**Hand-over after the visit to the toy importer**

The importer supplies a large retail chain that renegotiates its range every year. They want a bump-and-go toy assault tank with a lit cannon, for children from three years. It drives off by itself and turns away when it meets a wall. The child aims the turret and cannon by hand. It fires nothing. Volume is 100,000 a year.

- **Carton:** it must stand in the chain's existing display carton, 300 long, 150 wide and 200 mm high inside, turret facing forward, cannon at any elevation.
- **Mass:** 500 g at most, with cells.
- **Driving:** at least 0.2 m/s on smooth, dry indoor floors. It must free itself from a wall without help.
- **Supply:** 4.5 V from household cells, about 2.1 W in ordinary play, three hours from one set.
- **Effects:** flashing lights on both sides of the cannon, and sound.
- **Aiming:** turret at least 40° each way, cannon from level to at least 20° up. Both stay where the child leaves them.
- **Abuse:** 110 N pressed down on the hull, 90 N pulling on anything a child can grip, and 2 N m against the ends of turret and cannon travel.
- **Safety:** EN 71-1 and EN 62115. The muzzle may look open but must not admit a finger deeper than 10 mm. Cells are reached only with a tool, changing them must leave no small part loose, and a reversed cell must not be charged.

We are a plastics toy moulder with hand assembly. Our presses take at most four side actions in a mould, and each bench has one screwdriver bit. The chain can change its order at short notice, so new hands must learn the build quickly.

## Design

**What the wall, the floor and the child ask**

Three cases size this toy. On the floor it needs little force but must turn away from a wall without steering. In a child's hands it sees 90 to 110 N, 25 to 31 times its own weight of about 3.6 N. At the ends of the turret's and cannon's travel it sees 2 N m.

**Turning away with one motor**

Driving the large rear wheels is the obvious layout. With 53 mm tyres, 0.25 m/s needs only 90 rpm, or 89:1 from a motor at 8,000 rpm. At a wall such a toy simply pushes, unless it also gets a sensor, reversing and steering.

I hide two small drive wheels in a turntable under the nose instead. An upright spindle drives their axle through two equal bevel gears. While the wheels roll, floor grip holds the turntable straight. When they are blocked, the same torque swings the turntable until the toy can leave.

At 1:1 the swinging lever equals the wheel radius, 9 mm. The treads lie 8.9 mm from the middle, so without friction in the swivel the turntable would swing even with all the load on one wheel. Wheels of 8 mm radius on that track would fail this. But the spare lever gives only 0.9 N × 0.1 mm = 0.09 mN m, and at a friction of 0.1 the collar takes about 1.8 N × 0.1 × 5 mm = 0.9 mN m. The second wheel must therefore carry some load; if real floors deny it that, the drive wheels must grow or move closer together.

The four road wheels idle. The front pair hangs about 1 mm clear, so the toy stands on its rear tyres and the drive wheels.

**From 8,000 rpm to walking pace**

The reduction is 30:1. Two spur stages of 5.5:1 with 10-tooth pinions at module 0.6 would need 33 mm wheels and still have to turn the corner from a lying motor. A single-start worm and a 30-tooth wheel do both in a wheel 19.2 mm across.

- Speed: 8,000 / 30 = 267 rpm, and on 18 mm wheels that is 0.25 m/s.
- Torque available: 1.0 mN m × 30 × 0.42 × 0.90 = 11 mN m at the wheels. The two efficiencies are estimates.
- Torque needed: with half the weight on the drive wheels and friction of 0.5, they slip at 1.8 N × 0.5 × 9 mm = 8 mN m.

The motor is a bought size 130 with a long shaft. Running ahead, the worm pushes the shaft's rounded steel tip against a wall of the gearbox, which spares the motor's bushes. There is no slip clutch; wheel slip limits the torque. If the wheels jam, the motor draws 4.5 V / 6.1 ohm = 0.74 A and its resettable fuse opens. That trips at 0.6 A, so below 0.6 × 6.1 = 3.7 V it may stay closed. The stalled motor's heat on worn cells is still to be measured; if it is too high, the fuse must trip sooner.

**A nose that stands on its turntable**

The nylon turntable has an 8 mm neck running in an acetal collar of the gearbox case. The collar's lower face takes the weight.

The worst place for the 110 N is straight above the turntable, where the drive wheels carry all of it. The 2 mm axle is held outside the wheels, 3.45 mm from each tread's middle. It bends at 55 × 3.45 = 190 N mm, or 242 MPa. That leaves little margin in low-carbon wire, so it is to be tested, and harder wire used if it stays bent.

Pulled down, the turntable hangs on the spindle's head, and the spindle hangs on a size 1.9 retaining clip above the worm wheel. At 90 N the clip's groove core sees 90 / 2.84 = 32 MPa.

**Cells, board and sound in the tub**

Running takes about 0.15 A for the motor and 0.24 A for lights and sound. Three hours is therefore 1.2 Ah. An AAA cell has little or nothing to spare at that drain; an AA cell has. Three AA cells lie across the middle of the tub, behind a door with two hooks and one screw held by a nylon washer. The end walls stand 0.6 mm proud of the contact pips, so only a cell's positive nub can reach them.

The tail holds one board with switch, sound chip and fuses, and a 28 mm speaker over a grille. The slide switch cuts everything. Cells, motor, speaker and lamps each use a different plug series, so a new hand can swap only the two lamp plugs, which does no harm.

**A turret that does not twist its leads**

Endless turret rotation would wind up the four lamp leads or need sliding contacts. Stops at 45° each way let plain leads pass down a hollow 16 mm spigot. The stops are two ribs on the spigot. At 2 N m each takes 2,000 / (2 × 9.2) = 109 N if they share it.

An acetal retainer inside the hull holds the turret down. Its two sprung arms click every 7.5°.

**A cannon that ties its cheeks together**

A thin pivot pin would leave no way through the pivot for the lamp leads. Each half of the cannon instead has a hollow trunnion 34.6 mm across, turning in a cheek. Lamp board and clear dome are screwed to the trunnion from inside. A ledge of the cheek runs between trunnion and dome, so the cheeks cannot spread.

An acetal leaf clicks over a toothed sector every 5°, from level to 25°. Beyond that the cannon's chin nears the rear hatch. At the level stop the contact is centred about 14 mm ahead of the pivot, so 2 N m gives 143 N, and solid pads back it. A blind plate closes the barrel 6.5 mm behind the muzzle.

**Mouldings and metal**

At 100,000 a year, shells with bosses, bearings and surface detail are injection moulded.

- **Body:** ABS, 1.2 mm on outer skins and mostly 1.5 mm elsewhere.
- **Domes:** clear PC.
- **Tyres:** PP cups snapped over ABS rims.
- **Drive-wheel grip:** TPE rings.
- **Gears:** acetal runs against nylon in both pairs.
- **Metal:** axles are cut from steel wire and knurled, the spindle is cold headed, and the contacts are stamped brass.

Draft is mostly 0.6° on cores, 1.2° outside and 3.2° where mould halves shut on each other. The tub is the hardest tool: its axle holes use all four side actions.

**Building and opening it**

1. Contacts, speaker, board and gearbox case go into the tub.
2. The turntable comes up from below, assembled. Worm wheel and clip go on by hand from above, then motor and lid. The drive is run here, before the hull goes on.
3. The hull gets its side rails, hatch and front insert.
4. The two cannon halves close round the turret base, and the turret is fixed from inside the hull.
5. The lamp leads have about 150 mm of slack, so the hull can lie beside the tub while they are plugged in. Four screws close it.
6. Road wheels, cells and door come last.

All 26 screws are 2.6 × 8 mm with one recess. Removing the hull's four gives access to the board, the gearbox lid and the turret's retainer.

**Check against the brief**

- **Carton:** met, within 300 × 150 × 200 mm. 181 long, 121 wide, 179 mm high as set and 188 mm at full elevation.
- **Mass:** met on an estimate of 365 g, against 500 g.
- **Speed:** 0.25 m/s by calculation at 4.5 V, against 0.2 m/s; to be tested, also on part-used cells.
- **Leaving a wall:** to be tested on real floors; geometry and torque allow it while both drive wheels carry load.
- **Supply and power:** met by calculation. Three AA cells give 4.5 V, and 0.39 A × 4.5 V = 1.8 W running and 2.2 W at a wall. It averages under 2.1 W unless the toy spends over three quarters of its time at walls.
- **Three hours:** to be tested with real cells.
- **Lights and sound:** lamp boards and speaker are in place; to be tested with the boards' electronics, which are not drawn here.
- **Aiming:** travel met, 45° each way and 0 to 25°, against 40° and 20°. Clicks are meant to hold both; their force is to be tested, also after the acetal has crept.
- **110 N, 90 N and 2 N m:** to be tested. The spindle's groove holds by calculation, at 32 MPa in steel that yields above 200 MPa; its clip, the drive axle, deck, stops, pressed wheels, domes, caps and plastic screw threads need trials on real parts.
- **Muzzle:** met, 6.5 mm deep against 10 mm.
- **Cell access and reversed cells:** met by design. The washer's grip on the door screw is to be tested.
- **Safety as a whole:** missed while the turntable can wind in hair. EN 71-1 and EN 62115 are to be tested once it keeps hair out.
- **Side actions and one bit:** met.
- **Quick to learn:** to be tested with new hands; one screw size and unlike plugs help.

I accept some weak spots. The turntable clears the floor by 1.5 mm, so carpet will stop it. Shafts other than the motor's run in plain plastic holes. The simple speaker driver draws current even between loud passages.

**Children's hair at the drive wheels**

Nothing seals the turntable against hair, and a child lying beside the running toy can have it wound in. That I do not accept: before release the drive wheels must be guarded against hair, and trials with loose hair must show that none is wound in.

Each wheel's window leaves 0.8 to 2.3 mm ahead of the tread and behind it, and 1 mm is open between the turntable's rim and its well. A hair is about 0.1 mm thick, so narrower gaps alone may not do. Still to be worked out are how close an edge can come to the soft grip rings without rubbing, and how to keep a hair that gets past it from the axle and the neck. The model still lacks this guard.

design.py (build123d, millimetres) builds the pieces and their assembly, and ends with product, the parts list, where each made piece names the folder of its shop programs. Its other words: bodies: what moves as one, the first standing still; joins: how the copies of a body hold; joints: a tree, each at 0 in the pose drawn; holds_by: the pair that keeps a setting, or hand, or load; flexible: thin and springy; stops: copies that meet at the end of a range; couples: gears, screws, belts and cables; rolls: how it runs on the floor; cables: drawn only; order: each copy with the way it comes from, and how far; show: about six seconds of the product at work; set: formed after fitting; along: threaded on before the wire is fixed; bends: pressed aside as the other moves; in_place: wound, tied or threaded where it sits; yearly: how many are made in a year; spec: the ratings, loads, sizes and flows of such a product; drives: what moves each axis. Part 1 of 3:

FILE: design.py
"""Bump-and-go toy assault tank with a lit cannon. The muzzle is at +x, the right side at -y."""

import math
from functools import cache

from build123d import *


ARC = "arc"  # marks the middle point of an arc in an outline

# All mouldings
WALL, DRAFT, CORE_DRAFT, SHUT_DRAFT = 1.5, 1.2, 0.6, 3.2  # the last on edges where the mould's halves shut on each other
SKIN = 1.2  # the faceted and curved outer walls
LEAN, SHUT_LEAN = math.tan(math.radians(DRAFT)), math.tan(math.radians(SHUT_DRAFT))
PLAY, LEAD_IN = 0.2, 0.3
GATE_SINK = 0.55  # a gate that faces another piece lies this deep in a notch or on a flat
SCREW_D, SCREW_L, SCREW_HEAD, SCREW_HEAD_H = 2.6, 8, 4.9, 2.2  # one pan-head tapping screw throughout
PILOT_D, CLEAR_D, BOSS_D, HEAD_ROOM = 2.15, 3, 5.4, 5.5
PILOT_DEEP = SCREW_L - WALL + 0.8
PEG_D, PEG_L, PEG_TIGHT = 3, 4.5, 0.06
STUD_D, STUD_BORE, STUD_HEAD, STUD_HEAD_H = 4.4, 2.6, 6.6, 1  # hollow studs that are heat staked

# Road wheels: about their own axis, the outer face toward +z
REAR_AXLE, FRONT_AXLE = (-56.5, 26.5), (59, 27.5)  # the front tyres hang 1 above the floor
TRACK, AXLE_D, AXLE_L, AXLE_HOLE = 101, 3, 108, 3.25
TYRE_R, TYRE_W, CARCASS_R, BLOCKS = 26.5, 20, 24.9, 20
TREAD_ROWS = [(0, 6.6, 0), (2.2, 6.5, 0.05), (3, 5.4, 0.07), (8.2, 5, 0.2), (9.7, 4, 0.9)]  # height, width, drop
RIM_R, RIM_FACE_R, RIM_WELL_R, RIM_BACK, RIM_STEP, RIM_FRONT = 17.9, 17.2, 15.2, 1.2, 8.5, 9.8
TYRE_BEAD, BEAD_FLANK = 0.4, 40  # the flank's angle to the axis
FORKS, SPOKE_BACK, DISH_LOW, DISH_HIGH = 5, 2.4, 5.6, 8.2
FORK = [(2, -1.4), (8.4, -4.1), (15.6, -4.1), (15.6, -2.7), (9, -2.7), (6.8, -0.7), (6.8, 0.7), (9, 2.7), (15.6, 2.7), (15.6, 4.1), (8.4, 4.1),
        (2, 1.4)]
HUB_D, HUB_END, HUB_GRIP, HUB_CAP_D, NUT_CIRCLE = 6.8, -25, 8, 4.4, 5
HUB_DIMPLE = (1.8, 0.4)  # diameter, and its floor above the dish
PRESS = 0.05  # bores that are pressed on a shaft are this much under size; its knurl stands 0.1 proud and cuts in

# Hull: each centre block is (top line from rear to front, half width, bevel), each side block (top line, inner y, outer y, inner bevel, outer bevel)
HULL_LOW, BLOCK_BASE = 55, 30
HULL_CENTRE = {
    "rear deck": ([(-80.5, 77), (-20, 77)], 30, 0.5),
    "rear spine": ([(-80.3, 80.2), (-20, 80.2)], 14.3, 0.6),
    "middle deck": ([(-29, 77.5), (-26.5, 80.2), (0, 80.2)], 30.5, 0.6),
    "front deck": ([(-10.8, 81), (45.5, 81), (71, 66.2)], 26.5, 1.5),
    "front spine": ([(8, 83.8), (45.5, 83.8), (61, 72.6)], 14.6, 1),
    "apron": ([(60, 63), (74, 63), (75.6, 61)], 27, 0.5),
}
HULL_SIDE = {
    "horn": ([(-86.8, 80.2), (-72, 80.2)], 8.2, 14.6, 0.6, 0.6),
    "pod": ([(-82, 77.6), (-79, 81.3), (-62, 81.8), (-49, 80.3, ARC), (-38, 75.6)], 25.8, 46.8, 2.2, 2.4),
    "tail lamp": ([(-90.3, 68.9), (-82.8, 76.8), (-76, 76.8)], 27.7, 44.4, 0.8, 0.8),
    "low shoulder": ([(-43, 74.7), (-38, 75.2), (-27.5, 79.8), (35.4, 79.8), (46.8, 74.4)], 22.6, 44.8, 0.5, 1.6),
    "high shoulder": ([(-27.3, 80), (-22.4, 85), (13.6, 85), (17.8, 80)], 28.6, 45, 1, 1.4),
    "ledge": ([(-35, 63.2), (34, 63.2)], 20, 52.9, 0.5, 2.6),
    "rear fender": ([(-91.6, 55.4), (-82.6, 63.9), (-28.6, 63.9)], 22, 54.2, 1, 3.2),
    "front fender": ([(27.4, 63.9), (49, 63.9), (81.4, 62.9), (89, 56.2)], 22, 54.2, 1, 3),
    "skirt": ([(-25.7, 64.6), (24.6, 64.6)], 38, 54.9, 0.5, 2),
    "rear strap": ([(-17.2, 77), (-9.4, 77)], 39, 51.4, 0.5, 2.6),
    "front strap": ([(9, 77), (16.8, 77)], 39, 51.4, 0.5, 2.6),
    "fender pad": ([(66, 65.6), (78.8, 65.2)], 28.5, 45, 0.9, 0.9),
}
WHEEL_ARCH = [(-120, 42), (-87.8, 42), (-87.2, 50.6), (-83, HULL_LOW), (82, HULL_LOW), (85.2, 51.6), (85.7, 43.5), (120, 43.5), (120, 0), (-120, 0)]
TAIL_NOTCH_Y, TAIL_NOTCH_TOP = 20.6, 73
NOSE_RIBS, NOSE_RIB = (-18, -15, -12, 12, 15, 18), [(70.6, 62.5), (73.9, 62.5), (73.7, 65.5), (72.6, 67.4), (70.6, 68)]
FLAP_LENSES, FLAP_LENS = (31.5, 41.5), (44.6, 52.6, 7.6)  # from, to, width
FLAP_FLUTES, FLUTE_Y = [(-89.9, -88, 41, 49.5), (86, 87.7, 42.5, 50.5)], 53.7  # rear, front, foot, top
DECK_VENT, DECK_VENT_R, DECK_VENT_D, VENT_PAD = (20, 19.8), 2.8, 1.6, (5.2, 4.6, 81.5)  # the pad's half length, half width, top
DECK_SCOOP = [(-48, 23.5), (-31, 19.5), (-31, 27.5)]
YAW_X, PEDESTAL_TOP, PEDESTAL_R, CONE_R, CONE_TOP = -9, 92, 20, 27.5, 89.5
HULL_SCREWS, HULL_SEAT = [(x, y) for x in (-21.5, 20) for y in (-37.3, 37.3)], 61.5
HATCH_STUDS, HATCH_SEAT = [(-64, 0), (-37.5, 0)], 75.6
INSERT_STUDS = [(38, 0, 78.8), (54, 0, 72.4)]

# Side rails, drawn for the left side
RAIL_LOW, RAIL_TOP, RAIL_IN, RAIL_OUT = 62, 71.3, 41, 50
RAIL_BARS = [(-51.5, -17.8), (-8.8, 8.4), (17.4, 49.5)]
RAIL_CREST, RAIL_CREST_Y = [(-8.6, RAIL_LOW), (8.2, RAIL_LOW), (7.5, 75.5), (4.4, 80.4), (-4.8, 80.4), (-7.9, 75.5)], (42.2, 47.3)
RAIL_NOSE = (43.5, 27.4)  # from x, in to y
RAIL_GUNS, RAIL_GUN = [(28.4, 33.8), (39.4, 44.8)], [(46, RAIL_LOW), (62, RAIL_LOW), (61.8, 65.2), (59.6, 68), (46.2, 68.6)]
RAIL_PEGS = [(-44, 36), (31, 36)]

# Rear hatch with the collar round the pedestal, and the front insert
HATCH_LOW, HATCH_TOP, COLLAR_TOP = 80.2, 85.4, 91.6
HATCH = [(-40, 11.6), (-72.5, 11.6), (-75.4, 8.8)]
COLLAR = [(-11.3, 23.6), (-22.6, 23.6), (-24, 22), (-49, 6)]
HATCH_GROOVES, HATCH_RINGS, HATCH_SLOT = (-66, -49, 7), [(-71, 6), (-71, -6)], (-71.5, 5.5)
INSERT_Y, INSERT_TOP = 11.4, [(30.2, 84.9), (32.3, 87.5), (39, 87.9), (46.2, 86), (47.4, 87.4), (50.4, 86), (61.2, 76.2), (62, 74.4), (65, 73.5)]
INSERT_FIELD_Y, INSERT_FIELD_DEEP, INSERT_LOUVRES = 8.4, 0.25, (0.15, 0.4, 0.65)  # louvres: how far down the slope each starts
INSERT_LAMP, INSERT_LAMP_Y = [(61.5, 73.2), (70.3, 72.2)], (7, 21.6)

# Tub
TUB_TOP, TUB_FLOOR, BOX_FLOOR = 57, 30, 23
TUB_REAR, TUB_FRONT, TUB_Y, BELLY_Y, BOX_Y = -78.8, 73.6, 25.3, 50.8, 34.2
BELLY = [(TUB_TOP, -38.6, 37.4), (39, -31, 30.6), (TUB_FLOOR, -29, 27)]  # height, rear, front
SIDE_PANEL, SIDE_PANEL_Y = [(TUB_TOP, -23.9, 22.8), (38.8, -21.4, 20.4)], 52.9
SIDE_FIELDS, SIDE_TABS = [(-17.4, -4), (1.4, 14.6)], [(-17.2, -8.8), (8.9, 16.8)]
SIDE_NOTCHES = [(-27.4, -21.8), (20.8, 25.6)]
LINER_REAR, LINER_FRONT = -84, 83
GUSSETS = [[(70, 56), (LINER_FRONT, 56), (82.7, 41), (70, 32)], [(-77.5, 56), (LINER_REAR, 56), (-83.7, 41), (-77.5, 35)]]
TAIL_HORN, TAIL_PLATE = (8.3, 14.4, -86.7, 66.6, 61), (39.5, 4.4)
TAIL_SHIELD = [(TAIL_NOTCH_TOP - PLAY, 7.2), (55, 6), (51, 3.5)]  # run up to the hull
HUMP = (6, 10, 19.5)  # half length, half width, lowest
LUG_L, LUG_Y = 9, (22.4, 25.2)
SWIVEL_X, WELL_R, WELL_LOW, WELL_RIBS = 41, 19.4, 13.2, (-105, -75, -45, 45, 75, 105)

# Cells and contacts: AA to IEC R6
CELL_D, CELL_L, CELL_NUB = 14.3, 50.3, (5.1, 1.2)
CELL_X, CELL_PITCH, CELL_Z = -5, 14.7, 31.7
BAY_X, BAY_Y, BAY_ROOF, SADDLE_Y, SADDLE_R = 22.3, 28.6, 39.2, 19, 7.3
PLATE_T, PLATE_LOW, PLATE_HALF, PLATE_PLAY = 0.38, 27.6, 3.2, 0.15  # PLATE_HALF: from a cell's axis to the plate's edge
PIP_D, PIP_H = 2, 0.9  # embossed on each cell's axis: it meets the nub, or centres the spring
GUARD, MOUTH_RAMP = 0.6, 20  # the end walls stand proud of the pips: only a nub (1 at least) reaches them, and a reversed cell stays dead
TAG_W, TAG_L, TAG_BEND, TAG_RADIUS, TAG_HOLE = 3.4, 3.8, 60, 0.4, 1.2  # TAG_L: beyond the bend
LIP_H = 2.4
SPRING_D, SPRING_WIRE, SPRING_FREE = 5.4, 0.5, 8
PLATE_Y = BAY_Y - 0.4  # the back of each plate
END_Y = PLATE_Y - PLATE_T - PIP_H - GUARD
RAMP_TOP = BOX_FLOOR + (BAY_Y - END_Y) / math.tan(math.radians(MOUTH_RAMP))
SPRING_L = round(2 * (PLATE_Y - PLATE_T) - PIP_H - CELL_L, 2)
DOOR_T, DOOR_SCREW, DOOR_HOOKS = 2, (CELL_X, 33.2), (CELL_X - CELL_PITCH / 2, CELL_X + CELL_PITCH / 2)
HOOK_W, HOOK_L, HOOK_LOW, DOOR_RIB_END = 5, 2, BOX_FLOOR + WALL + 0.25, 22
KEEPER_D, KEEPER_T = 4.8, 0.5  # the washer that keeps the door's screw captive

# Turntable and gear train
MODULE, BACKLASH, CENTRE_PLAY, SHAFT_D, SHAFT_HOLE = 0.6, 0.1, 0.1, 2, 2.15
WHEEL_TEETH, GEAR_W, GEAR_WEB, GEAR_HUB_D, GEAR_HUB = 30, 4, 1.8, 5.6, 1.5
WORM_D, WORM_L = 5.4, 8
# Pinion and crown gear are a pair of mitre gears. At 1:1 the swivel's lever is the drive wheels' radius, which is more than
# half their track, so the turntable swings at a wall even with all the load on one wheel.
BEVEL_TEETH, BEVEL_PRESSURE, BEVEL_ROOT, BEVEL_TIP, BEVEL_SLACK = 10, 25, 36, 52, 2.4  # degrees; root and tip are cones, the slack is backlash
BEVEL_R, BEVEL_TOE, BEVEL_HEEL, BEVEL_BACK = 6, 3.5, 6.25, 7.45  # the last three from the mate's axis
DRIVE_R, DRIVE_W, DRIVE_HUB_R, DRIVE_BOSS_D, DRIVE_AXLE_L, RING_STRETCH = 9, 4, 7, 4.6, 27, 0.2
DRIVE_Y = BEVEL_BACK + DRIVE_W  # the wheels' outer faces; the treads lie 8.9 from the middle
TABLE_R, TABLE_LOW, TABLE_RIM, TABLE_DRUM_R, TABLE_TOP = 21.5, 1.5, 12.2, 17, 20.5
PINION_TOP = TABLE_TOP - WALL - PLAY
NECK_D, NECK_TOP, NECK_PLAY, COLLAR_D = 8, 40, 0.3, 11.2
TABLE_SCREWS, TABLE_SEAT, CHEEK_WALLS = [(-11, 0), (11, 0)], 5.7, (DRIVE_Y + 0.15, DRIVE_Y + 1.65)
MOTOR_D, MOTOR_FLATS, MOTOR_L, MOTOR_CAP, MOTOR_TABS, MOTOR_BOSS, MOTOR_SHAFT_L = 20.1, 15.1, 25, 5, 3, (6.1, 1.6), 15  # size 130, long shaft
MOTOR_TAB_X, SHAFT_TIP = 6.6, 0.8  # the shaft's rounded tip stands out of the worm and takes its thrust
CASE_LOW = BAY_ROOF + WALL + 0.3
GEAR_Z = CASE_LOW + WALL + MOTOR_FLATS / 2
CASE_TOP = GEAR_Z + MOTOR_FLATS / 2 + 0.15
WORM_X = SWIVEL_X - WORM_L / 2
THRUST_X = WORM_X + WORM_L + SHAFT_TIP
MOTOR_X, MOTOR_Y = THRUST_X - MOTOR_SHAFT_L, -(MODULE * WHEEL_TEETH + WORM_D) / 2 - CENTRE_PLAY
CASE = (MOTOR_X - 31.4, SWIVEL_X + 12.5, MOTOR_Y - 11.7, 12)
CASE_SCREWS, LID_SCREW = [(SWIVEL_X + 7, 6.6), (SWIVEL_X - 3.5, -13.2)], (SWIVEL_X + 3, CASE[2] + 3.6)
LID_EAR, CASE_RESTS = (CASE[0] - 4, 8), [(CASE[0] + 3, y) for y in (CASE[2] + 3, CASE[3] - 3)]
LID_VENTS, LID_VENT = 4, (14, 3, 5.4)  # over the motor: length, width, pitch
# The turntable hangs on the spindle's head, and the spindle on its clip; no knurl passes a bearing
SPINDLE_D, SPINDLE_HOLE, SPINDLE_HEAD, SPINDLE_SEAT, SPINDLE_HEX, HEX_PLAY, END_PLAY = 3, 3.15, (4.6, 0.9), (3.2, 5.7), 2.5, 0.06, 0.3
CLIP_GROOVE, CLIP_D, CLIP_T, CLIP_MOUTH = 1.9, 4.5, 0.5, 1.64  # DIN 6799 1.9
SPINDLE_LOW = DRIVE_R + BEVEL_TOE - SPINDLE_HEAD[1]
HUB_LOW, HUB_TOP = GEAR_Z - GEAR_W / 2 - GEAR_HUB, CASE_TOP + 0.25  # the clip goes on from the side, over the rim of the case
CLIP_Z = HUB_TOP + 0.1
SPINDLE_TOP = CLIP_Z + 2

# Electrics
BOARD_AT, BOARD_L, BOARD_W, BOARD_T, BOARD_CORNER, BOARD_SCREWS = (-62, 0, 39.8), 28, 42, 1.6, 1.5, [(-8, -16), (-8, 16)]
BOARD_RESTS, REST_D = [(12, -19.3), (12, 19.3)], 3  # under the edge that carries the plugs
SWITCH_X, SWITCH, SWITCH_LEVER, SWITCH_TRAVEL, SWITCH_PITCH, SWITCH_HOLE = -8, (12.7, 6.9, 8), (4, 3, 4), 4, 4.7, 1.6
# Two-pole plugs, a series for each job so that none fits another's socket: pitch, length, width, height, offset from the pins, hole
JST_PH, JST_XH, JST_ZH, PICOBLADE = (2, 5.9, 4.5, 6, 0.55, 0.75), (2.5, 7.4, 5.75, 7, 0.55, 1), (1.5, 4.5, 3.5, 4.5, 0.45, 0.73), (1.25, 4.25, 3.2, 4.2, -0.45, 0.5)
PLUG_X, POWER_PLUG, MOTOR_PLUG, SPEAKER_PLUG, LAMP_PLUGS = 10, (-16, JST_PH), (-8, JST_XH), (0, JST_ZH), [(10.6, PICOBLADE), (16.6, PICOBLADE)]
SPEAKER_X, SPEAKER_D, SPEAKER_H, SPEAKER_Z = -45.5, 28, 5, TUB_FLOOR + WALL + 1
LAMP_D, LAMP_T, LAMP_SEAT, LAMP_KEY, LAMP_WIRE, LAMP_WIRE_D, LAMP_HOLE = 28, 1.2, 23.5, (0, -11), (0, 9.5), 5.8, 4.6
TIE_AT, TIE_POST, TIE_Z, TIE_W, TIE_T = (-4.6, 9.5), 3, 10, 2.5, 0.9
LAMP_PADS, LAMP_PAD_HOLE, LAMP_KEY_HOLE, SPEAKER_PADS = [(-1.5, 10), (1.5, 10)], 1, 2.2, 8.9

# Turret: x and z from the pivot, y from the middle; its mouldings lie with y along their own z
YAW, YAW_END, YAW_CLICK = -7.5, 45, 7.5
ELEVATION, PITCH_RANGE, PITCH_CLICK = 10, (-10, 15), 5  # from level until the chin nears the hatch
PIVOT = (2, 29.5)  # ahead of the yaw axis, above the pedestal
TOWER, TOWER_Y, TOWER_BACK_Y = [(-35.6, 0), (18.6, 0), (18.3, 11), (-11, 11), (-22, 23), (-31.6, 23)], 12, 7
TOWER_WEB = -26
SPIGOT_D, SPIGOT_L, SPIGOT_SCREW, SPIGOT_DRAFT = 16, 6.2, 4.9, 0.8
WIRE_Y, WIRE_WAY = 3.6, (4.8, 3.8)  # each lamp's plug passes down the spigot
BELLY_GAP = (-24, 15)  # the cannon is open below, over the tower
STOP_PADS = [[(13, -18), (22.6, -15), (22.6, -13), (13, -14.4)], [(-45.4, -10.6), (-36, -9), (-36, -6.8), (-45.4, -8.4)]]
SECTOR_R, SECTOR_W, SECTOR_T, CLICK_DEEP, CLICK_PRELOAD = 19, 15, 2, 0.6, 0.5
LEAF_SPAN, LEAF_W, LEAF_T, LEAF_Z, LEAF_PIN = 32, 6, 1.5, 20.9, 2.6
RETAINER_R, ARM_RADII, ARM_SWEEP, CLICK_RING, STOP_RIB = 12, (13, 17), 75, (14.2, 15.8), (3, 10.3)
CROSS_SCREW, CROSS_BOSS_D, TAB_SCREW, TAB_W, TAB_T, TAB_Z = (10.3, -24.6), 7.9, (-19, 5.6), 8, 3, -26.6
CHIN_Y, FLANK_Y, BROW_Y, BEVEL = 14, 17.5, 19.5, 1.9
CHIN = [(-72.3, 8), (-69, -14.3), (-48, -16.6), (-44.4, -10.8), (-33, -9), (-17, -11), (-7, -18.6), (8, -18.6), (20.3, -15.6), (24.4, -10.2),
        (23.2, 8), (8, 24), (-60, 24)]
LOBE, LOBE_R = (-52.3, 19), 24.3
CRESCENT = (16, 22, 180, 340, 0.7)  # on the lobe, under the cap: radii, angles, height
FLANK = [(-46, 6.2), (-20, 7.4), (9.6, 7.4), (11.9, 33), (-20, 37), (-46, 37)]
BROW = [(-77.2, 19.4), (-77.2, 23.8), (-67.6, 39, ARC), (-45, 48.1), (-14, 44.8, ARC), (15.9, 35), (12.3, 24.8), (-9, 29, ARC), (-44, 29.8),
        (-52, 19.2)]
RAMP = [(-49.7, 46.6), (-37, 51.7), (-23.2, 50.8), (-20.4, 44.5), (-22, 39), (-47, 39)]
HUMP_TOP, HUMP_Y = [(-30, 50.4), (-22, 50.7), (-8, 47, ARC), (7.5, 39.2), (5, 31), (-30, 40)], 9.5
FIN, FIN_Y = [(-50.2, 44.5), (-47.4, 57.3), (-44.6, 57.3), (-23.4, 50.9), (-20.6, 44.5)], (13.8, 16.2)
TOP_RIBS, LOOP_X, LOOP = (-21, -16.5), -1.7, (40, 50.2, 6.6, 2.2)  # foot, top, half width, thickness
BARREL_RISE, BARREL_H, BARREL_W, BARREL_R = 15.7, 17.2, 16, 12
BARREL = [(8, 0), (50.4, 0), (51.2, 1.5), (75.6, 1.5), (76.1, 0.7), (77, 0.7), (77.6, 1.8), (83.7, 1.8)]  # along it, proud of it
BORE = [(10, 0), (52, 0), (53, 1.3), (74, 1.3), (75, 0.4), (78.4, 0.4), (79.4, 1.3), (86, 1.3)]
MUZZLE_TAB, MUZZLE_PLATE = (80, 90.4, -0.6, 9.2), 76.7  # a blind plate keeps fingers out of the barrel
SHELL_SCREWS, SHELL_TIES = [(-39, 41.8), (9.4, 31.5), (-63.4, -9.6), (68.4, 20)], (90, 70, 225, 280)  # a rib ties each boss to the wall
TRUNNION_R, TRUNNION_END = 17.3, 26.9
CAP_AT, CAP_KEY, CAP_TURN = (-50, 18.6), 13.5, 6
CAP = [(17.2, 0), (17, 5.2), (16.3, 5.5), (16.2, 7.2), (11.8, 11.6), (9.6, 11.6), (7.8, 9.6), (0, 9.6)]
CAP_BAR = (18, 1.3, 1.7, 11.3)  # length, width, offset, top
CHEEK_IN, CHEEK_STEP, CHEEK_FACE, CHEEK_STEP_Z = 14.4, 17.9, 24.6, -12.4
CHEEK = [(-30.4, -12.6), (-24.6, -29.3), (15.4, -29.3), (19.6, -22.6), (12, -12), (-16, 8)]
CHEEK_TOP = [(-29.6, -12.7), (-25.2, -24.2), (11.6, -24.2), (11.9, -22), (9, -12), (-15.6, 7.2)]
DRUM_R, DRUM_END, BEZEL_R, BEZEL_GROOVE = 19.3, 29.8, 16.1, (16.9, 17.6)
LEDGE_R, LEDGE = 14.4, (TRUNNION_END + PLAY, 28.5)  # it runs between trunnion and dome, so the cannon ties the cheeks together
LUG, LUG_FACES, LUG_STUD = [(-25.2, 28.8), (-14.6, 11.6), (-1.5, 18.2), (-11.6, 28.3)], (19.9, 22.6), (-13, 21.3, 3.3)
DOME_R, DOME_H, DOME_LOW, DOME_EYE = 15.9, 7.6, LEDGE[1] + 0.25, (2.1, 0.3)
DOME_BOSS, DOME_PILOT = 5.6, 2.25
FACETS = [(0, 1), (13, 7), (25, 12), (36, 16), (46, 16)]  # degrees from the crown, facets in that ring


def inset(outline, by):
    """The outline with every edge moved inward."""
    p, n = [complex(*q[:2]) for q in outline], len(outline)
    way = lambda i, j: (p[j % n] - p[i % n]) / abs(p[j % n] - p[i % n])
    inward = 1j if sum((p[i - 1].conjugate() * p[i]).imag for i in range(n)) > 0 else -1j
    moved = []
    for i, q in enumerate(outline):
        before, after = way(i - 1, i), way(i, i + 1)
        if ARC in q:
            before = after = before * after / way(i - 1, i + 1)
        if ARC in outline[i - 1]:
            before *= way(i - 2, i) / way(i - 2, i - 1)
        if ARC in outline[(i + 1) % n]:
            after *= way(i, i + 2) / way(i + 1, i + 2)
        spot = p[i] + by * inward * (before + after) / (1 + (before.conjugate() * after).real)
        moved.append((spot.real, spot.imag, *q[2:]))
    return moved


def loop(outline, plane=Plane.XY):
    """The outline as a closed wire of lines and arcs."""
    p, n = [plane.from_local_coords(q[:2]) for q in outline], len(outline)
    return Wire([Edge.make_three_point_arc(p[i], p[(i + 1) % n], p[(i + 2) % n]) if ARC in outline[(i + 1) % n] else Edge.make_line(p[i],
            p[(i + 1) % n])
                 for i in range(n) if ARC not in outline[i]])


def lofted(*levels, plane=Plane.XY):
    """A ruled solid through (height, outline) levels."""
    return Solid.make_loft([loop(outline, plane.offset(height)) for height, outline in levels], ruled=True)


def prism(outline, start, end, draft=DRAFT, bevel=0, plane=Plane.XY):
    """The outline drawn from start to end, narrowing by the draft, with a bevel round its far edge."""
    lean, edge = math.tan(math.radians(draft)), end - math.copysign(bevel, end - start)
    levels = [(start, outline), (edge, inset(outline, lean * abs(edge - start)))]
    return lofted(*levels, *[(end, inset(levels[1][1], bevel))] * bool(bevel), plane=plane)


def box(x0, x1, y0, y1):
    return [(x0, y0), (x1, y0), (x1, y1), (x0, y1)]


def both_sides(half):
    return [*half, *[(x, -y) for x, y in reversed(half)]]


def pad(x0, x1, y0, y1, start, end, draft=DRAFT, bevel=0):
    return prism(box(x0, x1, y0, y1), start, end, draft, bevel)


def across(profile, y0, y1):
    """A side profile (x, z) drawn straight across from y0 to y1."""
    return prism(profile, -y0, -y1, 0, plane=Plane.XZ)


def rib(profile, y0, y1, thinnest, draft=CORE_DRAFT):
    """A side profile drawn from y0 to y1 at the height where it is thinnest, and thicker by the draft away from there."""
    far = max((q[1] for q in profile), key=lambda z: abs(z - thinnest))
    turn = math.copysign(draft, thinnest - far)
    profile = [(x, thinnest + (z - thinnest) / math.cos(math.radians(turn)), *mark) for x, z, *mark in profile]
    return Solid.make_loft([loop(profile, Plane.XZ.offset(-y)).rotate(Axis((0, y, thinnest), (1, 0, 0)), lean)
                            for y, lean in ((y0, -turn), (y1, turn))], ruled=True)


def turned(profile, x=0, y=0):
    """A half section (radius, height) revolved about an upright axis."""
    return Solid.revolve(Face(loop(profile, Plane.XZ)), 360, Axis.Z).translate((x, y, 0))


def post(x, y, d, tip, root, draft=CORE_DRAFT):
    """A round post or pocket, d across at its tip and wider by the draft at its root."""
    return turned([(0, tip), (d / 2, tip), (d / 2 + abs(root - tip) * math.tan(math.radians(draft)), root), (0, root)], x, y)


def bore(x, y, d, mouth, floor):
    """A straight hole with a lead-in at its mouth."""
    return turned([(0, mouth), (d / 2 + LEAD_IN, mouth), (d / 2, mouth + math.copysign(LEAD_IN, floor - mouth)), (d / 2, floor), (0, floor)], x, y)


def pilot(x, y, mouth, floor, d=PILOT_D):
    """The drafted hole of a tapping screw, with a lead-in at its mouth."""
    r, neck = d / 2, mouth + math.copysign(LEAD_IN, floor - mouth)
    return turned([(0, mouth), (r + LEAD_IN, mouth), (r, neck), (r - abs(floor - neck) * math.tan(math.radians(CORE_DRAFT)), floor),
                   (0, floor)], x, y)


def peg(x, y, d, tip, root):
    """A straight peg with a lead-in at its tip."""
    return turned([(0, tip), (d / 2 - LEAD_IN, tip), (d / 2, tip + math.copysign(LEAD_IN, root - tip)), (d / 2, root), (0, root)], x, y)


def stud(x, y, seat, staked):
    """It hangs from a boss through the deck; a hot tip melts its end down to a head of the same volume."""
    r, hole, head, low = STUD_D / 2, STUD_BORE / 2, STUD_HEAD / 2, seat - WALL
    tip = low - STUD_HEAD_H * (head ** 2 - hole ** 2) / (r ** 2 - hole ** 2)
    end = [(r, low), (head, low), (head, low - STUD_HEAD_H), (hole, low - STUD_HEAD_H)] if staked else [
        (r - 0.05, tip + LEAD_IN), (r - LEAD_IN, tip), (hole + 0.05, tip)]
    return turned([(hole, seat), (r, seat), *end], x, y)


def polar(r, degrees):
    return r * math.cos(math.radians(degrees)), r * math.sin(math.radians(degrees))


def sector(r0, r1, a0, a1):
    middle = (a0 + a1) / 2
    return [polar(r1, a0), (*polar(r1, middle), ARC), polar(r1, a1), polar(r0, a1), (*polar(r0, middle), ARC), polar(r0, a0)]


def block(top, y0, y1, inner, outer, wall=0):
    """One faceted block of the body under its top line, with bevels along both sides; with a wall, the room inside it."""
    (x0, z0), (x1, z1), high = top[0], top[-1], max(q[1] for q in top)
    profile = inset([(x0 - (z0 - BLOCK_BASE) * LEAN, BLOCK_BASE), *top, (x1 + (z1 - BLOCK_BASE) * LEAN, BLOCK_BASE)], wall)
    wires = []
    for y, way, bevel in ((y0 + wall, -1, inner), (y1 - wall, 1, outer)):
        bevel = max(bevel - 0.6 * wall, 0.3)
        corner, drop = min(bevel, WALL), max(bevel - WALL, 0)
        edge = [(x, z - drop, *mark) for x, z, *mark in inset(profile, corner)]
        pair = [(y, edge), (y - way * (bevel + drop / 2), profile)][::-way]
        wires += [loop(outline, Plane.XZ.offset(-at)).rotate(Axis((0, at, high), (1, 0, 0)), way * DRAFT) for at, outline in pair]
    return Solid.make_loft(wires, ruled=True)


def other_side(shape):
    return shape.mirror(Plane.XZ)


# Hull and its trim, in the product's own frame

@cache
def hull_form(wall=0):
    """The hull's outside, or with a wall the room in it."""
    with BuildPart() as side:
        for top, *sizes in HULL_SIDE.values():
            add(block(top, *sizes, wall))
    with BuildPart() as form:
        for top, y, bevel in HULL_CENTRE.values():
            add(block(top, -y, y, bevel, bevel, wall))
        add([side.part, other_side(side.part)])
        add(prism(inset(both_sides(COLLAR), wall - 0.6), 70, HATCH_LOW - wall))  # plinth under the collar
        add(post(YAW_X, 0, 2 * (PEDESTAL_R - wall) - 0.4, PEDESTAL_TOP - wall, 70, DRAFT))
        cone = turned([(0, 72), (CONE_R - 1.3 * wall + 0.2, 72), (CONE_R - 1.3 * wall, 80.6 - wall / 3),
                       (PEDESTAL_R + 0.6 - 1.3 * wall, CONE_TOP - wall / 3), (0, CONE_TOP - wall / 3)], YAW_X)
        add(cone & pad(COLLAR[0][0] + 0.3 + wall, 40, -40, 40, 70, PEDESTAL_TOP))
    return form.part


@cache
def rail_form(wall=0):
    """The bars of the left rail; with a wall their hollows, with less than none their windows in the hull."""
    low, top = RAIL_LOW - (2 if wall else 0), RAIL_TOP - wall
    open_below = lambda profile: [(x, low if k < 2 else z) for k, (x, z) in enumerate(inset(profile, wall))]
    with BuildPart() as form:
        for x0, x1 in RAIL_BARS[:2]:
            add(prism(inset(box(x0, x1, RAIL_IN, RAIL_OUT), wall), low, top, SHUT_DRAFT, 0.5))
        (x0, x1), (nose_x, nose_y) = RAIL_BARS[2], RAIL_NOSE
        add(prism(inset([(x0, RAIL_OUT), (x0, RAIL_IN), (nose_x, RAIL_IN), (nose_x, nose_y), (x1, nose_y), (x1, RAIL_OUT)], wall), low, top,
                  SHUT_DRAFT, 0.5))
        add(rib(open_below(RAIL_CREST), RAIL_CREST_Y[0] + wall, RAIL_CREST_Y[1] - wall, RAIL_CREST[3][1], SHUT_DRAFT))
        for y0, y1 in RAIL_GUNS:
            add(rib(open_below(RAIL_GUN), y0 + wall, y1 - wall, RAIL_GUN[-1][1], SHUT_DRAFT))
    return form.part


def hull_underside():
    """All that lies under the hull's lower edge: the wheel arches, the notch in the tail and the flutes in the mud flaps."""
    half = TAIL_NOTCH_Y + PLAY + (TUB_TOP - BLOCK_BASE) * SHUT_LEAN
    flutes = [pad(x0, x1, *sorted((side * FLUTE_Y, side * 58)), foot, top, SHUT_DRAFT) for x0, x1, foot, top in FLAP_FLUTES for side in (1, -1)]
    return across(WHEEL_ARCH, -90, 90) + pad(-120, -74.4, -half, half, BLOCK_BASE, TAIL_NOTCH_TOP, SHUT_DRAFT) + flutes


def trim_cups():
    """Sunk seats in the deck for the bosses of hatch and insert: x, y, height of the seat."""
    return [*[(x, y, HATCH_SEAT) for x, y in HATCH_STUDS], *INSERT_STUDS]


def roof_over(x, y):
    """Height of the hull's inside over a point."""
    return max(point.Z for point, _ in hull_form(SKIN).find_intersection_points(Axis((x, y, 0), (0, 0, 1))))


def rib_ways(start, end, wall=0):
    """The two gaps in the yaw bearing that the spigot's ribs sweep; their ends are the stops."""
    half, r = STOP_RIB[0] / 2 + wall, STOP_RIB[1] + 0.15 + wall
    reach = YAW_END + math.degrees(math.asin(half / r))
    gap = prism([polar(r, -reach), (r, 0, ARC), polar(r, reach), (-half / math.sin(math.radians(YAW_END)), 0)], start, end, CORE_DRAFT)
    return [gap.moved(Location((YAW_X, 0, 0), turn)) for turn in (90, 270)]


@cache
def make_hull():
    bosses = [(x, y, HULL_SEAT) for x, y in HULL_SCREWS]
    sockets = [(x, side * y, RAIL_LOW + WALL) for x, y in RAIL_PEGS for side in (1, -1)]
    collar_low, ring_low = PEDESTAL_TOP - SPIGOT_L + PLAY, PEDESTAL_TOP - SPIGOT_L + 1
    with BuildPart() as room:
        add(hull_form(SKIN))
        add([post(x, y, BOSS_D, seat, PEDESTAL_TOP) for x, y, seat in bosses + sockets], mode=Mode.SUBTRACT)
        add([pad(x0 - 3, x1 + 3, *sorted((side * (FLUTE_Y - 1.1), side * 58)), foot - 1, RAIL_TOP, -CORE_DRAFT)
             for x0, x1, foot, _ in FLAP_FLUTES for side in (1, -1)], mode=Mode.SUBTRACT)  # thicker behind the flutes
        add([post(x, y, BOSS_D + 0.5 + 2 * WALL, seat - WALL, PEDESTAL_TOP) for x, y, seat in trim_cups()], mode=Mode.SUBTRACT)
        add([post(YAW_X, 0, SPIGOT_D + 2 * WALL + 0.5, collar_low, PEDESTAL_TOP), *rib_ways(PEDESTAL_TOP, collar_low, WALL)], mode=Mode.SUBTRACT)  # yaw bearing
        r0, r1 = CLICK_RING
        add(turned([(r0, ring_low), (r1, ring_low), (r1 + 0.1, PEDESTAL_TOP), (r0 - 0.1, PEDESTAL_TOP)], YAW_X), mode=Mode.SUBTRACT)
    with BuildPart() as hull:
        add(hull_form())
        add([rib(NOSE_RIB, y - 0.7, y + 0.7, NOSE_RIB[-1][1]) for y in NOSE_RIBS])
        scoop = prism(DECK_SCOOP, 76, 79.6) & across([(-48, 70), (-30, 70), (-30, 79.6), (-48, 77.05)], 0, 40)
        low, high, width = FLAP_LENS
        face = lambda z: HULL_SIDE["rear fender"][0][0][0] - (HULL_SIDE["rear fender"][0][0][1] - z) * LEAN
        lenses = [lofted(*[(z, box(face(z) - proud, face(z) + 1, y - half, y + half))
                           for z, proud, half in ((low, 0.2, width / 2), (high, 0.2, width / 2 - 0.2))]) for y in FLAP_LENSES]
        (x, y), (half_x, half_y, top) = DECK_VENT, VENT_PAD
        vent = pad(x - half_x, x + half_x, y - half_y, y + half_y, top - 1, top, bevel=0.3)
        add([shape for left in (scoop, vent, *lenses) for shape in (left, other_side(left))])
        add(room.part, mode=Mode.SUBTRACT)
        add(hull_underside(), mode=Mode.SUBTRACT)
        add([rail_form(-PLAY), other_side(rail_form(-PLAY))], mode=Mode.SUBTRACT)
        add([pilot(x, y, seat, roof_over(x, y) - 0.5) for x, y, seat in bosses], mode=Mode.SUBTRACT)
        for x, y, seat in sockets:
            add([bore(x, y, PEG_D, seat, seat + PEG_L + 0.5), post(x, y, PEG_D - 0.5, roof_over(x, y) - 0.5, seat)], mode=Mode.SUBTRACT)
        for x, y, seat in trim_cups():
            add([post(x, y, BOSS_D + 0.5, seat, PEDESTAL_TOP), post(x, y, STUD_D + PLAY, seat - WALL, seat)], mode=Mode.SUBTRACT)
        add(post(YAW_X, 0, SPIGOT_D + 0.25, collar_low, PEDESTAL_TOP), mode=Mode.SUBTRACT)
        add(turned([(0, PEDESTAL_TOP - 0.8), (SPIGOT_D / 2, PEDESTAL_TOP - 0.8), (SPIGOT_D / 2 + 0.8, PEDESTAL_TOP), (0, PEDESTAL_TOP)], YAW_X),
            mode=Mode.SUBTRACT)
        add(rib_ways(PEDESTAL_TOP, collar_low), mode=Mode.SUBTRACT)
        groove = prism([(-CLICK_DEEP - 0.1, ring_low - 0.1), (CLICK_DEEP + 0.1, ring_low - 0.1), (0, ring_low + CLICK_DEEP)], r0 - 1, r1 + 1, 0,
                       plane=Plane.YZ)
        clicks = round(YAW_END / YAW_CLICK)
        with Locations([Location((YAW_X, 0, 0), arm + k * YAW_CLICK) for arm in (90, 270) for k in range(-clicks, clicks + 1)]):
            add(groove, mode=Mode.SUBTRACT)
        with Locations([(DECK_VENT[0], side * DECK_VENT[1], 81) for side in (1, -1)]):
            with PolarLocations(DECK_VENT_R, 5):
                Cylinder(DECK_VENT_D / 2, 4, mode=Mode.SUBTRACT)
    return hull.part


@cache
def make_left_rail():
    """Its pegs are pressed into the hull from below; ledges on the tub then shut it in."""
    with BuildPart() as rail:
        add(rail_form())
        add(pad(RAIL_BARS[0][1] - 1, RAIL_BARS[2][0] + 1, RAIL_IN, RAIL_IN + SKIN + 0.6, RAIL_LOW, RAIL_TOP - 1, SHUT_DRAFT))  # web behind the straps
        for x, y in RAIL_PEGS:
            add(pad(x - 4, x + 4, y - 4, RAIL_IN + 1, RAIL_LOW, RAIL_LOW + WALL))
        add(rail_form(SKIN), mode=Mode.SUBTRACT)
        add([peg(x, y, PEG_D + PEG_TIGHT, RAIL_LOW + WALL + PEG_L, RAIL_LOW + WALL) for x, y in RAIL_PEGS])
    return rail.part


def make_right_rail():
    with BuildPart() as rail:
        add(make_left_rail())
        mirror(about=Plane.XZ, mode=Mode.REPLACE)
    return rail.part


def make_hatch(staked=True):
    with BuildPart() as hatch:
        for wall, mode in ((0, Mode.ADD), (SKIN, Mode.SUBTRACT)):
            add([prism(inset(both_sides(outline), wall), HATCH_LOW, top - wall, bevel=0.8 - wall / 3)
                 for outline, top in ((HATCH, HATCH_TOP), (COLLAR, COLLAR_TOP))], mode=mode)
        for (x, y), top in zip(HATCH_STUDS, (HATCH_TOP, COLLAR_TOP)):
            add(post(x, y, BOSS_D, HATCH_SEAT, top - SKIN))
            add(post(x, y, STUD_BORE, HATCH_SEAT, top - WALL, -CORE_DRAFT), mode=Mode.SUBTRACT)
            add(stud(x, y, HATCH_SEAT, staked))
        add(post(YAW_X, 0, 2 * PEDESTAL_R + 0.4, PEDESTAL_TOP, HATCH_LOW - 1, SHUT_DRAFT), mode=Mode.SUBTRACT)
        x0, x1, y = HATCH_GROOVES
        with BuildSketch(Plane.XY.offset(HATCH_TOP)):
            with Locations(((x0 + x1) / 2, y), ((x0 + x1) / 2, -y)):
                SlotOverall(x1 - x0, 1.6)
            with Locations(HATCH_RINGS):
                Circle(1.9)
                Circle(0.9, mode=Mode.SUBTRACT)
            with Locations((HATCH_SLOT[0], 0)):
                SlotOverall(HATCH_SLOT[1], 1.6, rotation=90)
        extrude(amount=-0.3, mode=Mode.SUBTRACT)
    return hatch.part


@cache
def insert_bed():
    """The part of the hull that the front insert lies on."""
    top, y, bevel = HULL_CENTRE["front deck"]
    spine, spine_y, spine_bevel = HULL_CENTRE["front spine"]
    return block(top, -y, y, bevel, bevel) + block(spine, -spine_y, spine_y, spine_bevel, spine_bevel)


def make_insert(staked=True):
    y0, y1 = INSERT_LAMP_Y
    along = lambda k, share: tuple(a + share * (b - a) for a, b in zip(INSERT_TOP[k], INSERT_TOP[k + 1]))
    fields = [[along(1, 0.15), INSERT_TOP[2], along(2, 0.85)], *[[along(5, share), along(5, share + 0.17)] for share in INSERT_LOUVRES]]
    with BuildPart() as insert:
        for wall, mode in ((0, Mode.ADD), (SKIN, Mode.SUBTRACT)):
            add([block(INSERT_TOP, -INSERT_Y, INSERT_Y, 0.8, 0.8, wall),
                 *[block(INSERT_LAMP, a, b, 0.6, 0.6, wall) for a, b in ((y0, y1), (-y1, -y0))]], mode=mode)
        add([insert_bed(), pad(0, 80, -30, 30, 0, HULL_LOW, 0)], mode=Mode.SUBTRACT)
        for x, y, seat in INSERT_STUDS:
            add(post(x, y, BOSS_D, seat, PEDESTAL_TOP) & block(INSERT_TOP, -INSERT_Y, INSERT_Y, 0.8, 0.8))
            add(post(x, y, STUD_BORE, seat, seat + PILOT_DEEP, -CORE_DRAFT), mode=Mode.SUBTRACT)
            add(stud(x, y, seat, staked))
        for line in fields:
            add(across([*[(x, z - INSERT_FIELD_DEEP) for x, z in line], (line[-1][0], PEDESTAL_TOP), (line[0][0], PEDESTAL_TOP)],
                       -INSERT_FIELD_Y, INSERT_FIELD_Y), mode=Mode.SUBTRACT)
    return insert.part


# Tub, in the product's own frame

@cache
def tub_form(wall=0):
    """The tub's outside, or with a wall the room in it; the floors are thicker than the sides."""
    floor = WALL if wall else 0
    level = lambda z, low: z + floor * (z == low)
    with BuildPart() as form:
        add(prism(inset(box(TUB_REAR, TUB_FRONT, -TUB_Y, TUB_Y), wall), TUB_TOP, TUB_FLOOR + floor, bevel=1.6 - 0.6 * wall))
        add(lofted(*[(level(z, TUB_FLOOR), inset(box(x0, x1, -y, y), wall)) for z, x0, x1 in BELLY for y in [BELLY_Y - (TUB_TOP - z) * LEAN]]))
        add(lofted(*[(level(z, SIDE_PANEL[1][0]), inset(box(x0, x1, -y, y), wall)) for z, x0, x1 in SIDE_PANEL
                     for y in [SIDE_PANEL_Y - (TUB_TOP - z) * 2 * LEAN]]))
        add(prism(inset(box(BELLY[-1][1] + 0.1, BELLY[-1][2] - 0.5, -BOX_Y, BOX_Y), wall), TUB_FLOOR + 2, BOX_FLOOR + floor))
        add(post(SWIVEL_X, 0, 2 * (WELL_R - floor), BOX_FLOOR + floor, TUB_FLOOR + 2))
        x, y = FRONT_AXLE[0], LUG_Y[0] if wall else LUG_Y[1] - 0.3  # trough round the front axle
        add(pad(x - LUG_L / 2 - 1 + floor, x + LUG_L / 2 + 1 - floor, -y, y, TUB_FLOOR + 2, BOX_FLOOR + floor))
    return form.part


def contact_seats():
    """Each contact plate: the end of the bay, its middle along x, the cells that it spans."""
    return [(-1, CELL_X - CELL_PITCH, 1), (-1, CELL_X + CELL_PITCH / 2, 2), (1, CELL_X - CELL_PITCH / 2, 2), (1, CELL_X + CELL_PITCH, 1)]


def plate_half(cells):
    return PLATE_HALF + (cells - 1) * CELL_PITCH / 2


@cache
def battery_bay():
    """The room for three AA cells, open below, with a ramp up to each end wall. Each contact plate lies sunk in a channel, its top behind a lip."""
    face = PLATE_Y - PLATE_T - PLATE_PLAY
    lean = (RAMP_TOP - BOX_FLOOR) * math.tan(math.radians(CORE_DRAFT))
    with BuildPart() as bay:
        add(lofted(*[(z, box(CELL_X - BAY_X + less, CELL_X + BAY_X - less, -y, y))
                     for z, less, y in ((BOX_FLOOR, 0, BAY_Y), (RAMP_TOP, lean, END_Y + 0.06), (BAY_ROOF, 2.6 * lean, END_Y - 0.05))]))
        for end, x, cells in contact_seats():
            half = plate_half(cells) + PLATE_PLAY
            level = lambda z, more, front, back: (z, box(x - half - more, x + half + more, end * front, end * back))
            add(lofted(level(BOX_FLOOR, 0.18, END_Y - 1, BAY_Y), level(PLATE_LOW, 0.13, END_Y - 1, PLATE_Y + 0.13),
                       level(BAY_ROOF - LIP_H, 0.03, END_Y - 1, PLATE_Y + 0.03)))
            add(lofted(level(BAY_ROOF - LIP_H, 0.03, face - 0.15, PLATE_Y + 0.03), level(BAY_ROOF, 0, face, PLATE_Y)))
        beds = [Solid.make_cylinder(SADDLE_R, 2 * BAY_Y, Plane((CELL_X + k * CELL_PITCH, -BAY_Y, CELL_Z), z_dir=(0, 1, 0))) for k in (-1, 0, 1)]
        for y in (-SADDLE_Y, SADDLE_Y):  # saddles that the cells lie in
            add(pad(CELL_X - BAY_X - 1, CELL_X + BAY_X + 1, y - 0.6, y + 0.6, BAY_ROOF, CELL_Z + 2.5) - beds, mode=Mode.SUBTRACT)
    return bay.part


def hook_windows():
    """Ways for the door's hooks through the end of the bay."""
    return [pad(x - HOOK_W / 2 - 0.4, x + HOOK_W / 2 + 0.4, -BAY_Y - WALL - 0.4, 0.3 - END_Y, BOX_FLOOR, HOOK_LOW + WALL + 0.25, SHUT_DRAFT)
            for x in DOOR_HOOKS]


def bay_reliefs():
    """The end walls are cored from behind, between the contacts' channels."""
    reliefs = []
    for side in (1, -1):
        edges = [x + way * (plate_half(cells) + WALL) for end, x, cells in contact_seats() if end == side for way in (-1, 1)]
        edges = [CELL_X - BAY_X - 2 * WALL, *edges, CELL_X + BAY_X + 2 * WALL]
        reliefs += [pad(x0, x1, *sorted((side * (END_Y + WALL + 0.2), side * (BAY_Y + WALL + 0.5))), RAMP_TOP - 0.8, BAY_ROOF + 2 * WALL, -CORE_DRAFT)
                    for x0, x1 in zip(edges[::2], edges[1::2])]
    return reliefs


def tail_horns(wall=0):
    """The two horns of the tail panel; with a wall, their hollows."""
    y0, y1, x, low, root = TAIL_HORN
    top = TAIL_NOTCH_TOP - PLAY
    profile = [(x + wall, top), (x + 0.2 + wall, low + wall / 2), (TUB_REAR - 0.2 - wall / 5, root + 1.2 * wall),
               (TUB_REAR - 0.2 - wall / 8, top)] if wall else [(x, top), (x + 0.2, low), (TUB_REAR + 0.5, root), (TUB_REAR + 0.5, top)]
    return [rib(profile, a + wall, b - wall, root) for a, b in ((y0, y1), (-y1, -y0))]


def tail_panel():
    """It closes the notch in the hull's tail."""
    top = TAIL_NOTCH_TOP - PLAY
    back, half = TUB_REAR - (top - TUB_TOP) * LEAN, TAIL_NOTCH_Y - (top - TUB_TOP) * SHUT_LEAN
    return lofted((TUB_TOP, box(TUB_REAR, TUB_REAR + SKIN, -TAIL_NOTCH_Y, TAIL_NOTCH_Y)), (top, box(back, back + SKIN, -half, half)))


def on_board(spots):
    return [(BOARD_AT[0] + x, y) for x, y in spots]

@cache
def make_tub():
    inside, face = TUB_FLOOR + WALL, PLATE_Y - PLATE_T - PLATE_PLAY
    liner = both_sides([(LINER_FRONT, TUB_Y - WALL), (LINER_FRONT, BELLY_Y), (LINER_REAR, BELLY_Y), (LINER_REAR, TUB_Y - WALL),
                        (TUB_REAR + 0.5, TUB_Y - WALL)])
    liner = [(TUB_FRONT - 0.5, TUB_Y - WALL), *liner, (TUB_FRONT - 0.5, WALL - TUB_Y)]
    with BuildPart() as side:  # what stands on the left flank
        add([rib(profile, TUB_Y - WALL + 0.2, TUB_Y - 0.5, profile[-1][1]) for profile in GUSSETS])
        for x0, x1 in SIDE_TABS:
            add(pad(x0, x1, BELLY_Y - 1.2, BELLY_Y + 0.6, SIDE_PANEL[1][0], TUB_FLOOR + 0.3) - tub_form(SKIN))
        x, z = REAR_AXLE
        add(rib([(x - LUG_L / 2, inside + 2), (x - LUG_L / 2 + 0.4, z - 1.5), (x, z - 3.8, ARC), (x + LUG_L / 2 - 0.4, z - 1.5),
                 (x + LUG_L / 2, inside + 2)], LUG_Y[0], LUG_Y[1] - 0.4, z - 3.8))
    with BuildPart() as tub:
        add(tub_form())
        add(prism(liner, TUB_TOP, TUB_TOP - SKIN, 0))  # closes the wheel arches and locates the hull
        add([side.part, other_side(side.part), tail_panel(), *tail_horns()])
        add(lofted(*[(z, box(TUB_REAR - proud, TUB_REAR + 0.9, -y, y)) for (z, y), proud in zip(TAIL_SHIELD, (2, 1.6, 0.9))]))
        low, y = TAIL_PLATE
        add(lofted((low, box(TUB_REAR - 0.2, TUB_REAR + 0.9, 1.2 - y, y - 1.2)),
                   (TAIL_SHIELD[-1][0], box(TUB_REAR - 0.6, TUB_REAR + 0.9, 1 - y, y - 1))))
        add(tub_form(SKIN), mode=Mode.SUBTRACT)
        add(tail_horns(WALL), mode=Mode.SUBTRACT)
        for x0, x1 in SIDE_FIELDS:  # sunk fields in the side panels
            field = lofted(*[(z, box(x0 + more, x1 - more, SIDE_PANEL_Y - (TUB_TOP - z) * 2 * LEAN - 0.4, 60))
                             for z, more in ((SIDE_PANEL[1][0], 0), (53, 0.3))])
            add([field, other_side(field)], mode=Mode.SUBTRACT)
        for x0, x1 in SIDE_NOTCHES:
            notch = pad(x0, x1, BELLY_Y - (TUB_TOP - TUB_FLOOR) * LEAN - 0.5, 60, TUB_FLOOR, SIDE_PANEL[1][0] - 4)
            add([notch, other_side(notch)], mode=Mode.SUBTRACT)
        # dummy differential round the rear axle
        (x, z), (half_x, half_y, low) = REAR_AXLE, HUMP
        add(pad(x - half_x, x + half_x, -half_y, half_y, TUB_FLOOR, low, CORE_DRAFT) - pad(x - half_x + WALL, x + half_x - WALL, WALL - half_y,
                half_y - WALL, TUB_FLOOR, low, -CORE_DRAFT)
            - across([(x - 2, low), (x + 2, low), (x + 1.8, z + 2), (x - 1.8, z + 2)], -half_y, half_y))
        # well of the turntable
        add(turned([(WELL_R - WALL, BOX_FLOOR), (WELL_R - WALL + 0.15, WELL_LOW), (WELL_R - 0.15, WELL_LOW), (WELL_R, BOX_FLOOR)], SWIVEL_X))
        add([pad(WELL_R - 0.6, WELL_R + 1.1, -0.9, 0.9, TUB_FLOOR, WELL_LOW, CORE_DRAFT).moved(Location((SWIVEL_X, 0, 0), turn)) - tub_form(SKIN)
             for turn in WELL_RIBS])
        add(bore(SWIVEL_X, 0, COLLAR_D + 0.4, BOX_FLOOR + WALL, BOX_FLOOR), mode=Mode.SUBTRACT)
        # battery bay
        add(pad(CELL_X - BAY_X - WALL, CELL_X + BAY_X + WALL, -BAY_Y - WALL, BAY_Y + WALL, BOX_FLOOR + WALL, BAY_ROOF + WALL, CORE_DRAFT)
            - bay_reliefs())
        add(battery_bay(), mode=Mode.SUBTRACT)
        for end, x, _ in contact_seats():  # each plate's tag passes through the roof
            add(pad(x - TAG_W / 2 - 0.4, x + TAG_W / 2 + 0.4, *sorted((end * (face - 0.3), end * PLATE_Y)), BAY_ROOF - 0.1, BAY_ROOF + WALL, 0),
                mode=Mode.SUBTRACT)
        add(hook_windows(), mode=Mode.SUBTRACT)
        x, y = DOOR_SCREW
        add([post(x, y, BOSS_D, BOX_FLOOR, inside), pad(x - 3, x + 3, BAY_Y + 1, y + 0.5, BOX_FLOOR + 1, inside, CORE_DRAFT)])
        add(pilot(*DOOR_SCREW, BOX_FLOOR, BOX_FLOOR + PILOT_DEEP), mode=Mode.SUBTRACT)
        # tubes for the hull's screws, posts for gearbox and board
        for x, y in HULL_SCREWS:
            add(post(x, y, HEAD_ROOM + 2 * 1.2, HULL_SEAT, inside))
            reach = sorted(math.copysign(v, y) for v in (abs(y) + BOSS_D / 2 + 0.6, RAIL_IN + WALL))
            add(pad(x - 0.5, x + 0.5, *reach, RAIL_LOW - PLAY, inside, -CORE_DRAFT))  # ledge under the side rail
            add([post(x, y, HEAD_ROOM, HULL_SEAT - WALL, TUB_FLOOR), bore(x, y, CLEAR_D, HULL_SEAT - WALL, HULL_SEAT)], mode=Mode.SUBTRACT)
        for spots, top, floor in ((CASE_SCREWS, CASE_LOW, BOX_FLOOR + WALL), ([LID_EAR], CASE_TOP, BAY_ROOF + WALL),
                                  (on_board(BOARD_SCREWS), BOARD_AT[2], inside)):
            add([post(x, y, BOSS_D, top, floor) for x, y in spots])
            add([pilot(x, y, top, floor) for x, y in spots], mode=Mode.SUBTRACT)
        add([*[post(x, y, REST_D, CASE_LOW, BAY_ROOF + WALL) for x, y in CASE_RESTS],
             *[post(x, y, REST_D, BOARD_AT[2], inside) for x, y in on_board(BOARD_RESTS)]])
        # speaker seat, grille and switch slot
        r = SPEAKER_D / 2
        add(turned([(r - 1.8, inside), (r - 1.7, SPEAKER_Z), (r + 0.15, SPEAKER_Z), (r + 0.2, SPEAKER_Z + 1.4), (r + 0.5, SPEAKER_Z + 1.7),
                    (r + 1.3, SPEAKER_Z + 1.7), (r + 1.4, inside)], SPEAKER_X))
        with BuildSketch(Plane.XY.offset(TUB_FLOOR)):
            for k, length in enumerate((20, 21, 21, 18, 11)):
                with Locations((SPEAKER_X - 3.6 + 3.3 * k, 0)):
                    SlotOverall(length, 1.8, rotation=90)
            with Locations((BOARD_AT[0] + SWITCH_X, 0)):
                Rectangle(SWITCH_LEVER[1] + 1, SWITCH_LEVER[0] + SWITCH_TRAVEL + 1)
        extrude(amount=WALL, mode=Mode.SUBTRACT)
        with Locations([Location((x, 0, z), (90, 0, 0)) for x, z in (REAR_AXLE, FRONT_AXLE)]):
            Cylinder(AXLE_HOLE / 2, 2 * TUB_Y + 2, mode=Mode.SUBTRACT)
    return tub.part


def make_door():
    """In the product's frame: it slides its hooks over the tub's floor, and one screw holds it."""
    x, y = DOOR_SCREW
    edge, top = BAY_Y - PLAY, HOOK_LOW + WALL
    with BuildPart() as door:
        with BuildSketch(Plane.XY.offset(BOX_FLOOR)):
            with Locations((CELL_X, 1)):
                RectangleRounded(2 * BAY_X + 2, 2 * edge + 2, 1)
            with Locations((x, y - 3.5)):
                SlotOverall(15, 9, rotation=90)
            Polygon((x - 14, edge + 1), (x + 14, edge + 1), (x + 4, y + 0.8), (x - 4, y + 0.8), align=None)  # spreads the tab's root
        extrude(amount=-DOOR_T)
        for at in DOOR_HOOKS:
            add(across([(at - HOOK_W / 2, BOX_FLOOR), (at + HOOK_W / 2, BOX_FLOOR), (at + HOOK_W / 2 - 0.05, top), (at - HOOK_W / 2 + 0.05, top)],
                       -edge, WALL - edge))
            add(pad(at - HOOK_W / 2 + 0.05, at + HOOK_W / 2 - 0.05, -BAY_Y - WALL - HOOK_L, 0.5 - edge, HOOK_LOW, top, 0))
            add(pad(at - 0.55, at + 0.55, 1 - edge, DOOR_RIB_END, BOX_FLOOR, top))  # stiffener between two cells
        for at in (-SADDLE_Y, SADDLE_Y):  # ribs that keep the cells up and guide the door in the bay
            add(pad(CELL_X - BAY_X + 0.3, CELL_X + BAY_X - 0.3, at - 0.5, at + 0.5, BOX_FLOOR, CELL_Z - CELL_D / 2 - 0.15))
        with Locations((x, y, BOX_FLOOR)):
            CounterBoreHole(CLEAR_D / 2, KEEPER_D / 2 + PLAY, KEEPER_T, DOOR_T)
    return door.part


TAG_ROOT = BAY_ROOF + WALL - PLATE_LOW  # where the tag leaves the roof, above the plate's lower edge
TAG_FLAT = TAG_ROOT + math.radians(TAG_BEND) * (TAG_RADIUS + PLATE_T / 2)
TAG_AXIS = Axis((0, TAG_ROOT, -TAG_RADIUS), (-1, 0, 0))


def contact_outline(cells, top=TAG_FLAT + TAG_L):
    """A contact plate in the flat, from its lower edge up to the end of its tag."""
    half, high = plate_half(cells), BAY_ROOF - PLATE_LOW
    side = [(half, 0), (half, high - 0.4), (half - 0.4, high), (TAG_W / 2, high), (TAG_W / 2, top)]
    return [*side, *[(-x, y) for x, y in reversed(side)]]


def pip_spots(cells):
    return [((k - (cells - 1) / 2) * CELL_PITCH, CELL_Z - PLATE_LOW) for k in range(cells)]


def pips(cells, foot):
    """The faces of a plate's pips, or one thickness lower their hollows."""
    return [turned([(0, foot), (PIP_D / 2 + PIP_H, foot), (PIP_D / 2, foot + PIP_H), (0, foot + PIP_H)], x, y) for x, y in pip_spots(cells)]


def contact_blank(cells):
    """As stamped, with its tag still straight."""
    with BuildPart() as plate:
        with BuildSketch():
            Polygon(*contact_outline(cells), align=None)
            if cells == 1:
                with Locations((0, TAG_FLAT + TAG_L - TAG_W / 2)):
                    Circle(TAG_HOLE / 2, mode=Mode.SUBTRACT)  # for the lead
        extrude(amount=PLATE_T)
        add(pips(cells, PLATE_T))
        add(pips(cells, 0), mode=Mode.SUBTRACT)
    return plate.part


def contact(cells):
    """As fitted: the tag is bent outward over the roof of the bay."""
    tip = contact_blank(cells) & pad(-TAG_W, TAG_W, TAG_FLAT, TAG_FLAT + TAG_L, 0, PLATE_T, 0)
    with BuildPart() as plate:
        with BuildSketch():
            Polygon(*contact_outline(cells, TAG_ROOT), align=None)
        extrude(amount=PLATE_T)
        revolve(plate.faces().sort_by(Axis.Y)[-1], TAG_AXIS, TAG_BEND)
        add(tip.translate((0, TAG_ROOT - TAG_FLAT, 0)).rotate(TAG_AXIS, TAG_BEND))
        add(pips(cells, PLATE_T))
        add(pips(cells, 0), mode=Mode.SUBTRACT)
    return plate.part


def make_terminal():
    return contact(1)


def make_bridge():
    return contact(2)


def make_cell_spring():
    with BuildPart() as spring:
        with BuildSketch():
            Circle(SPRING_D / 2)
            Circle(SPRING_D / 2 - SPRING_WIRE, mode=Mode.SUBTRACT)
        extrude(amount=SPRING_L)
    return spring.part
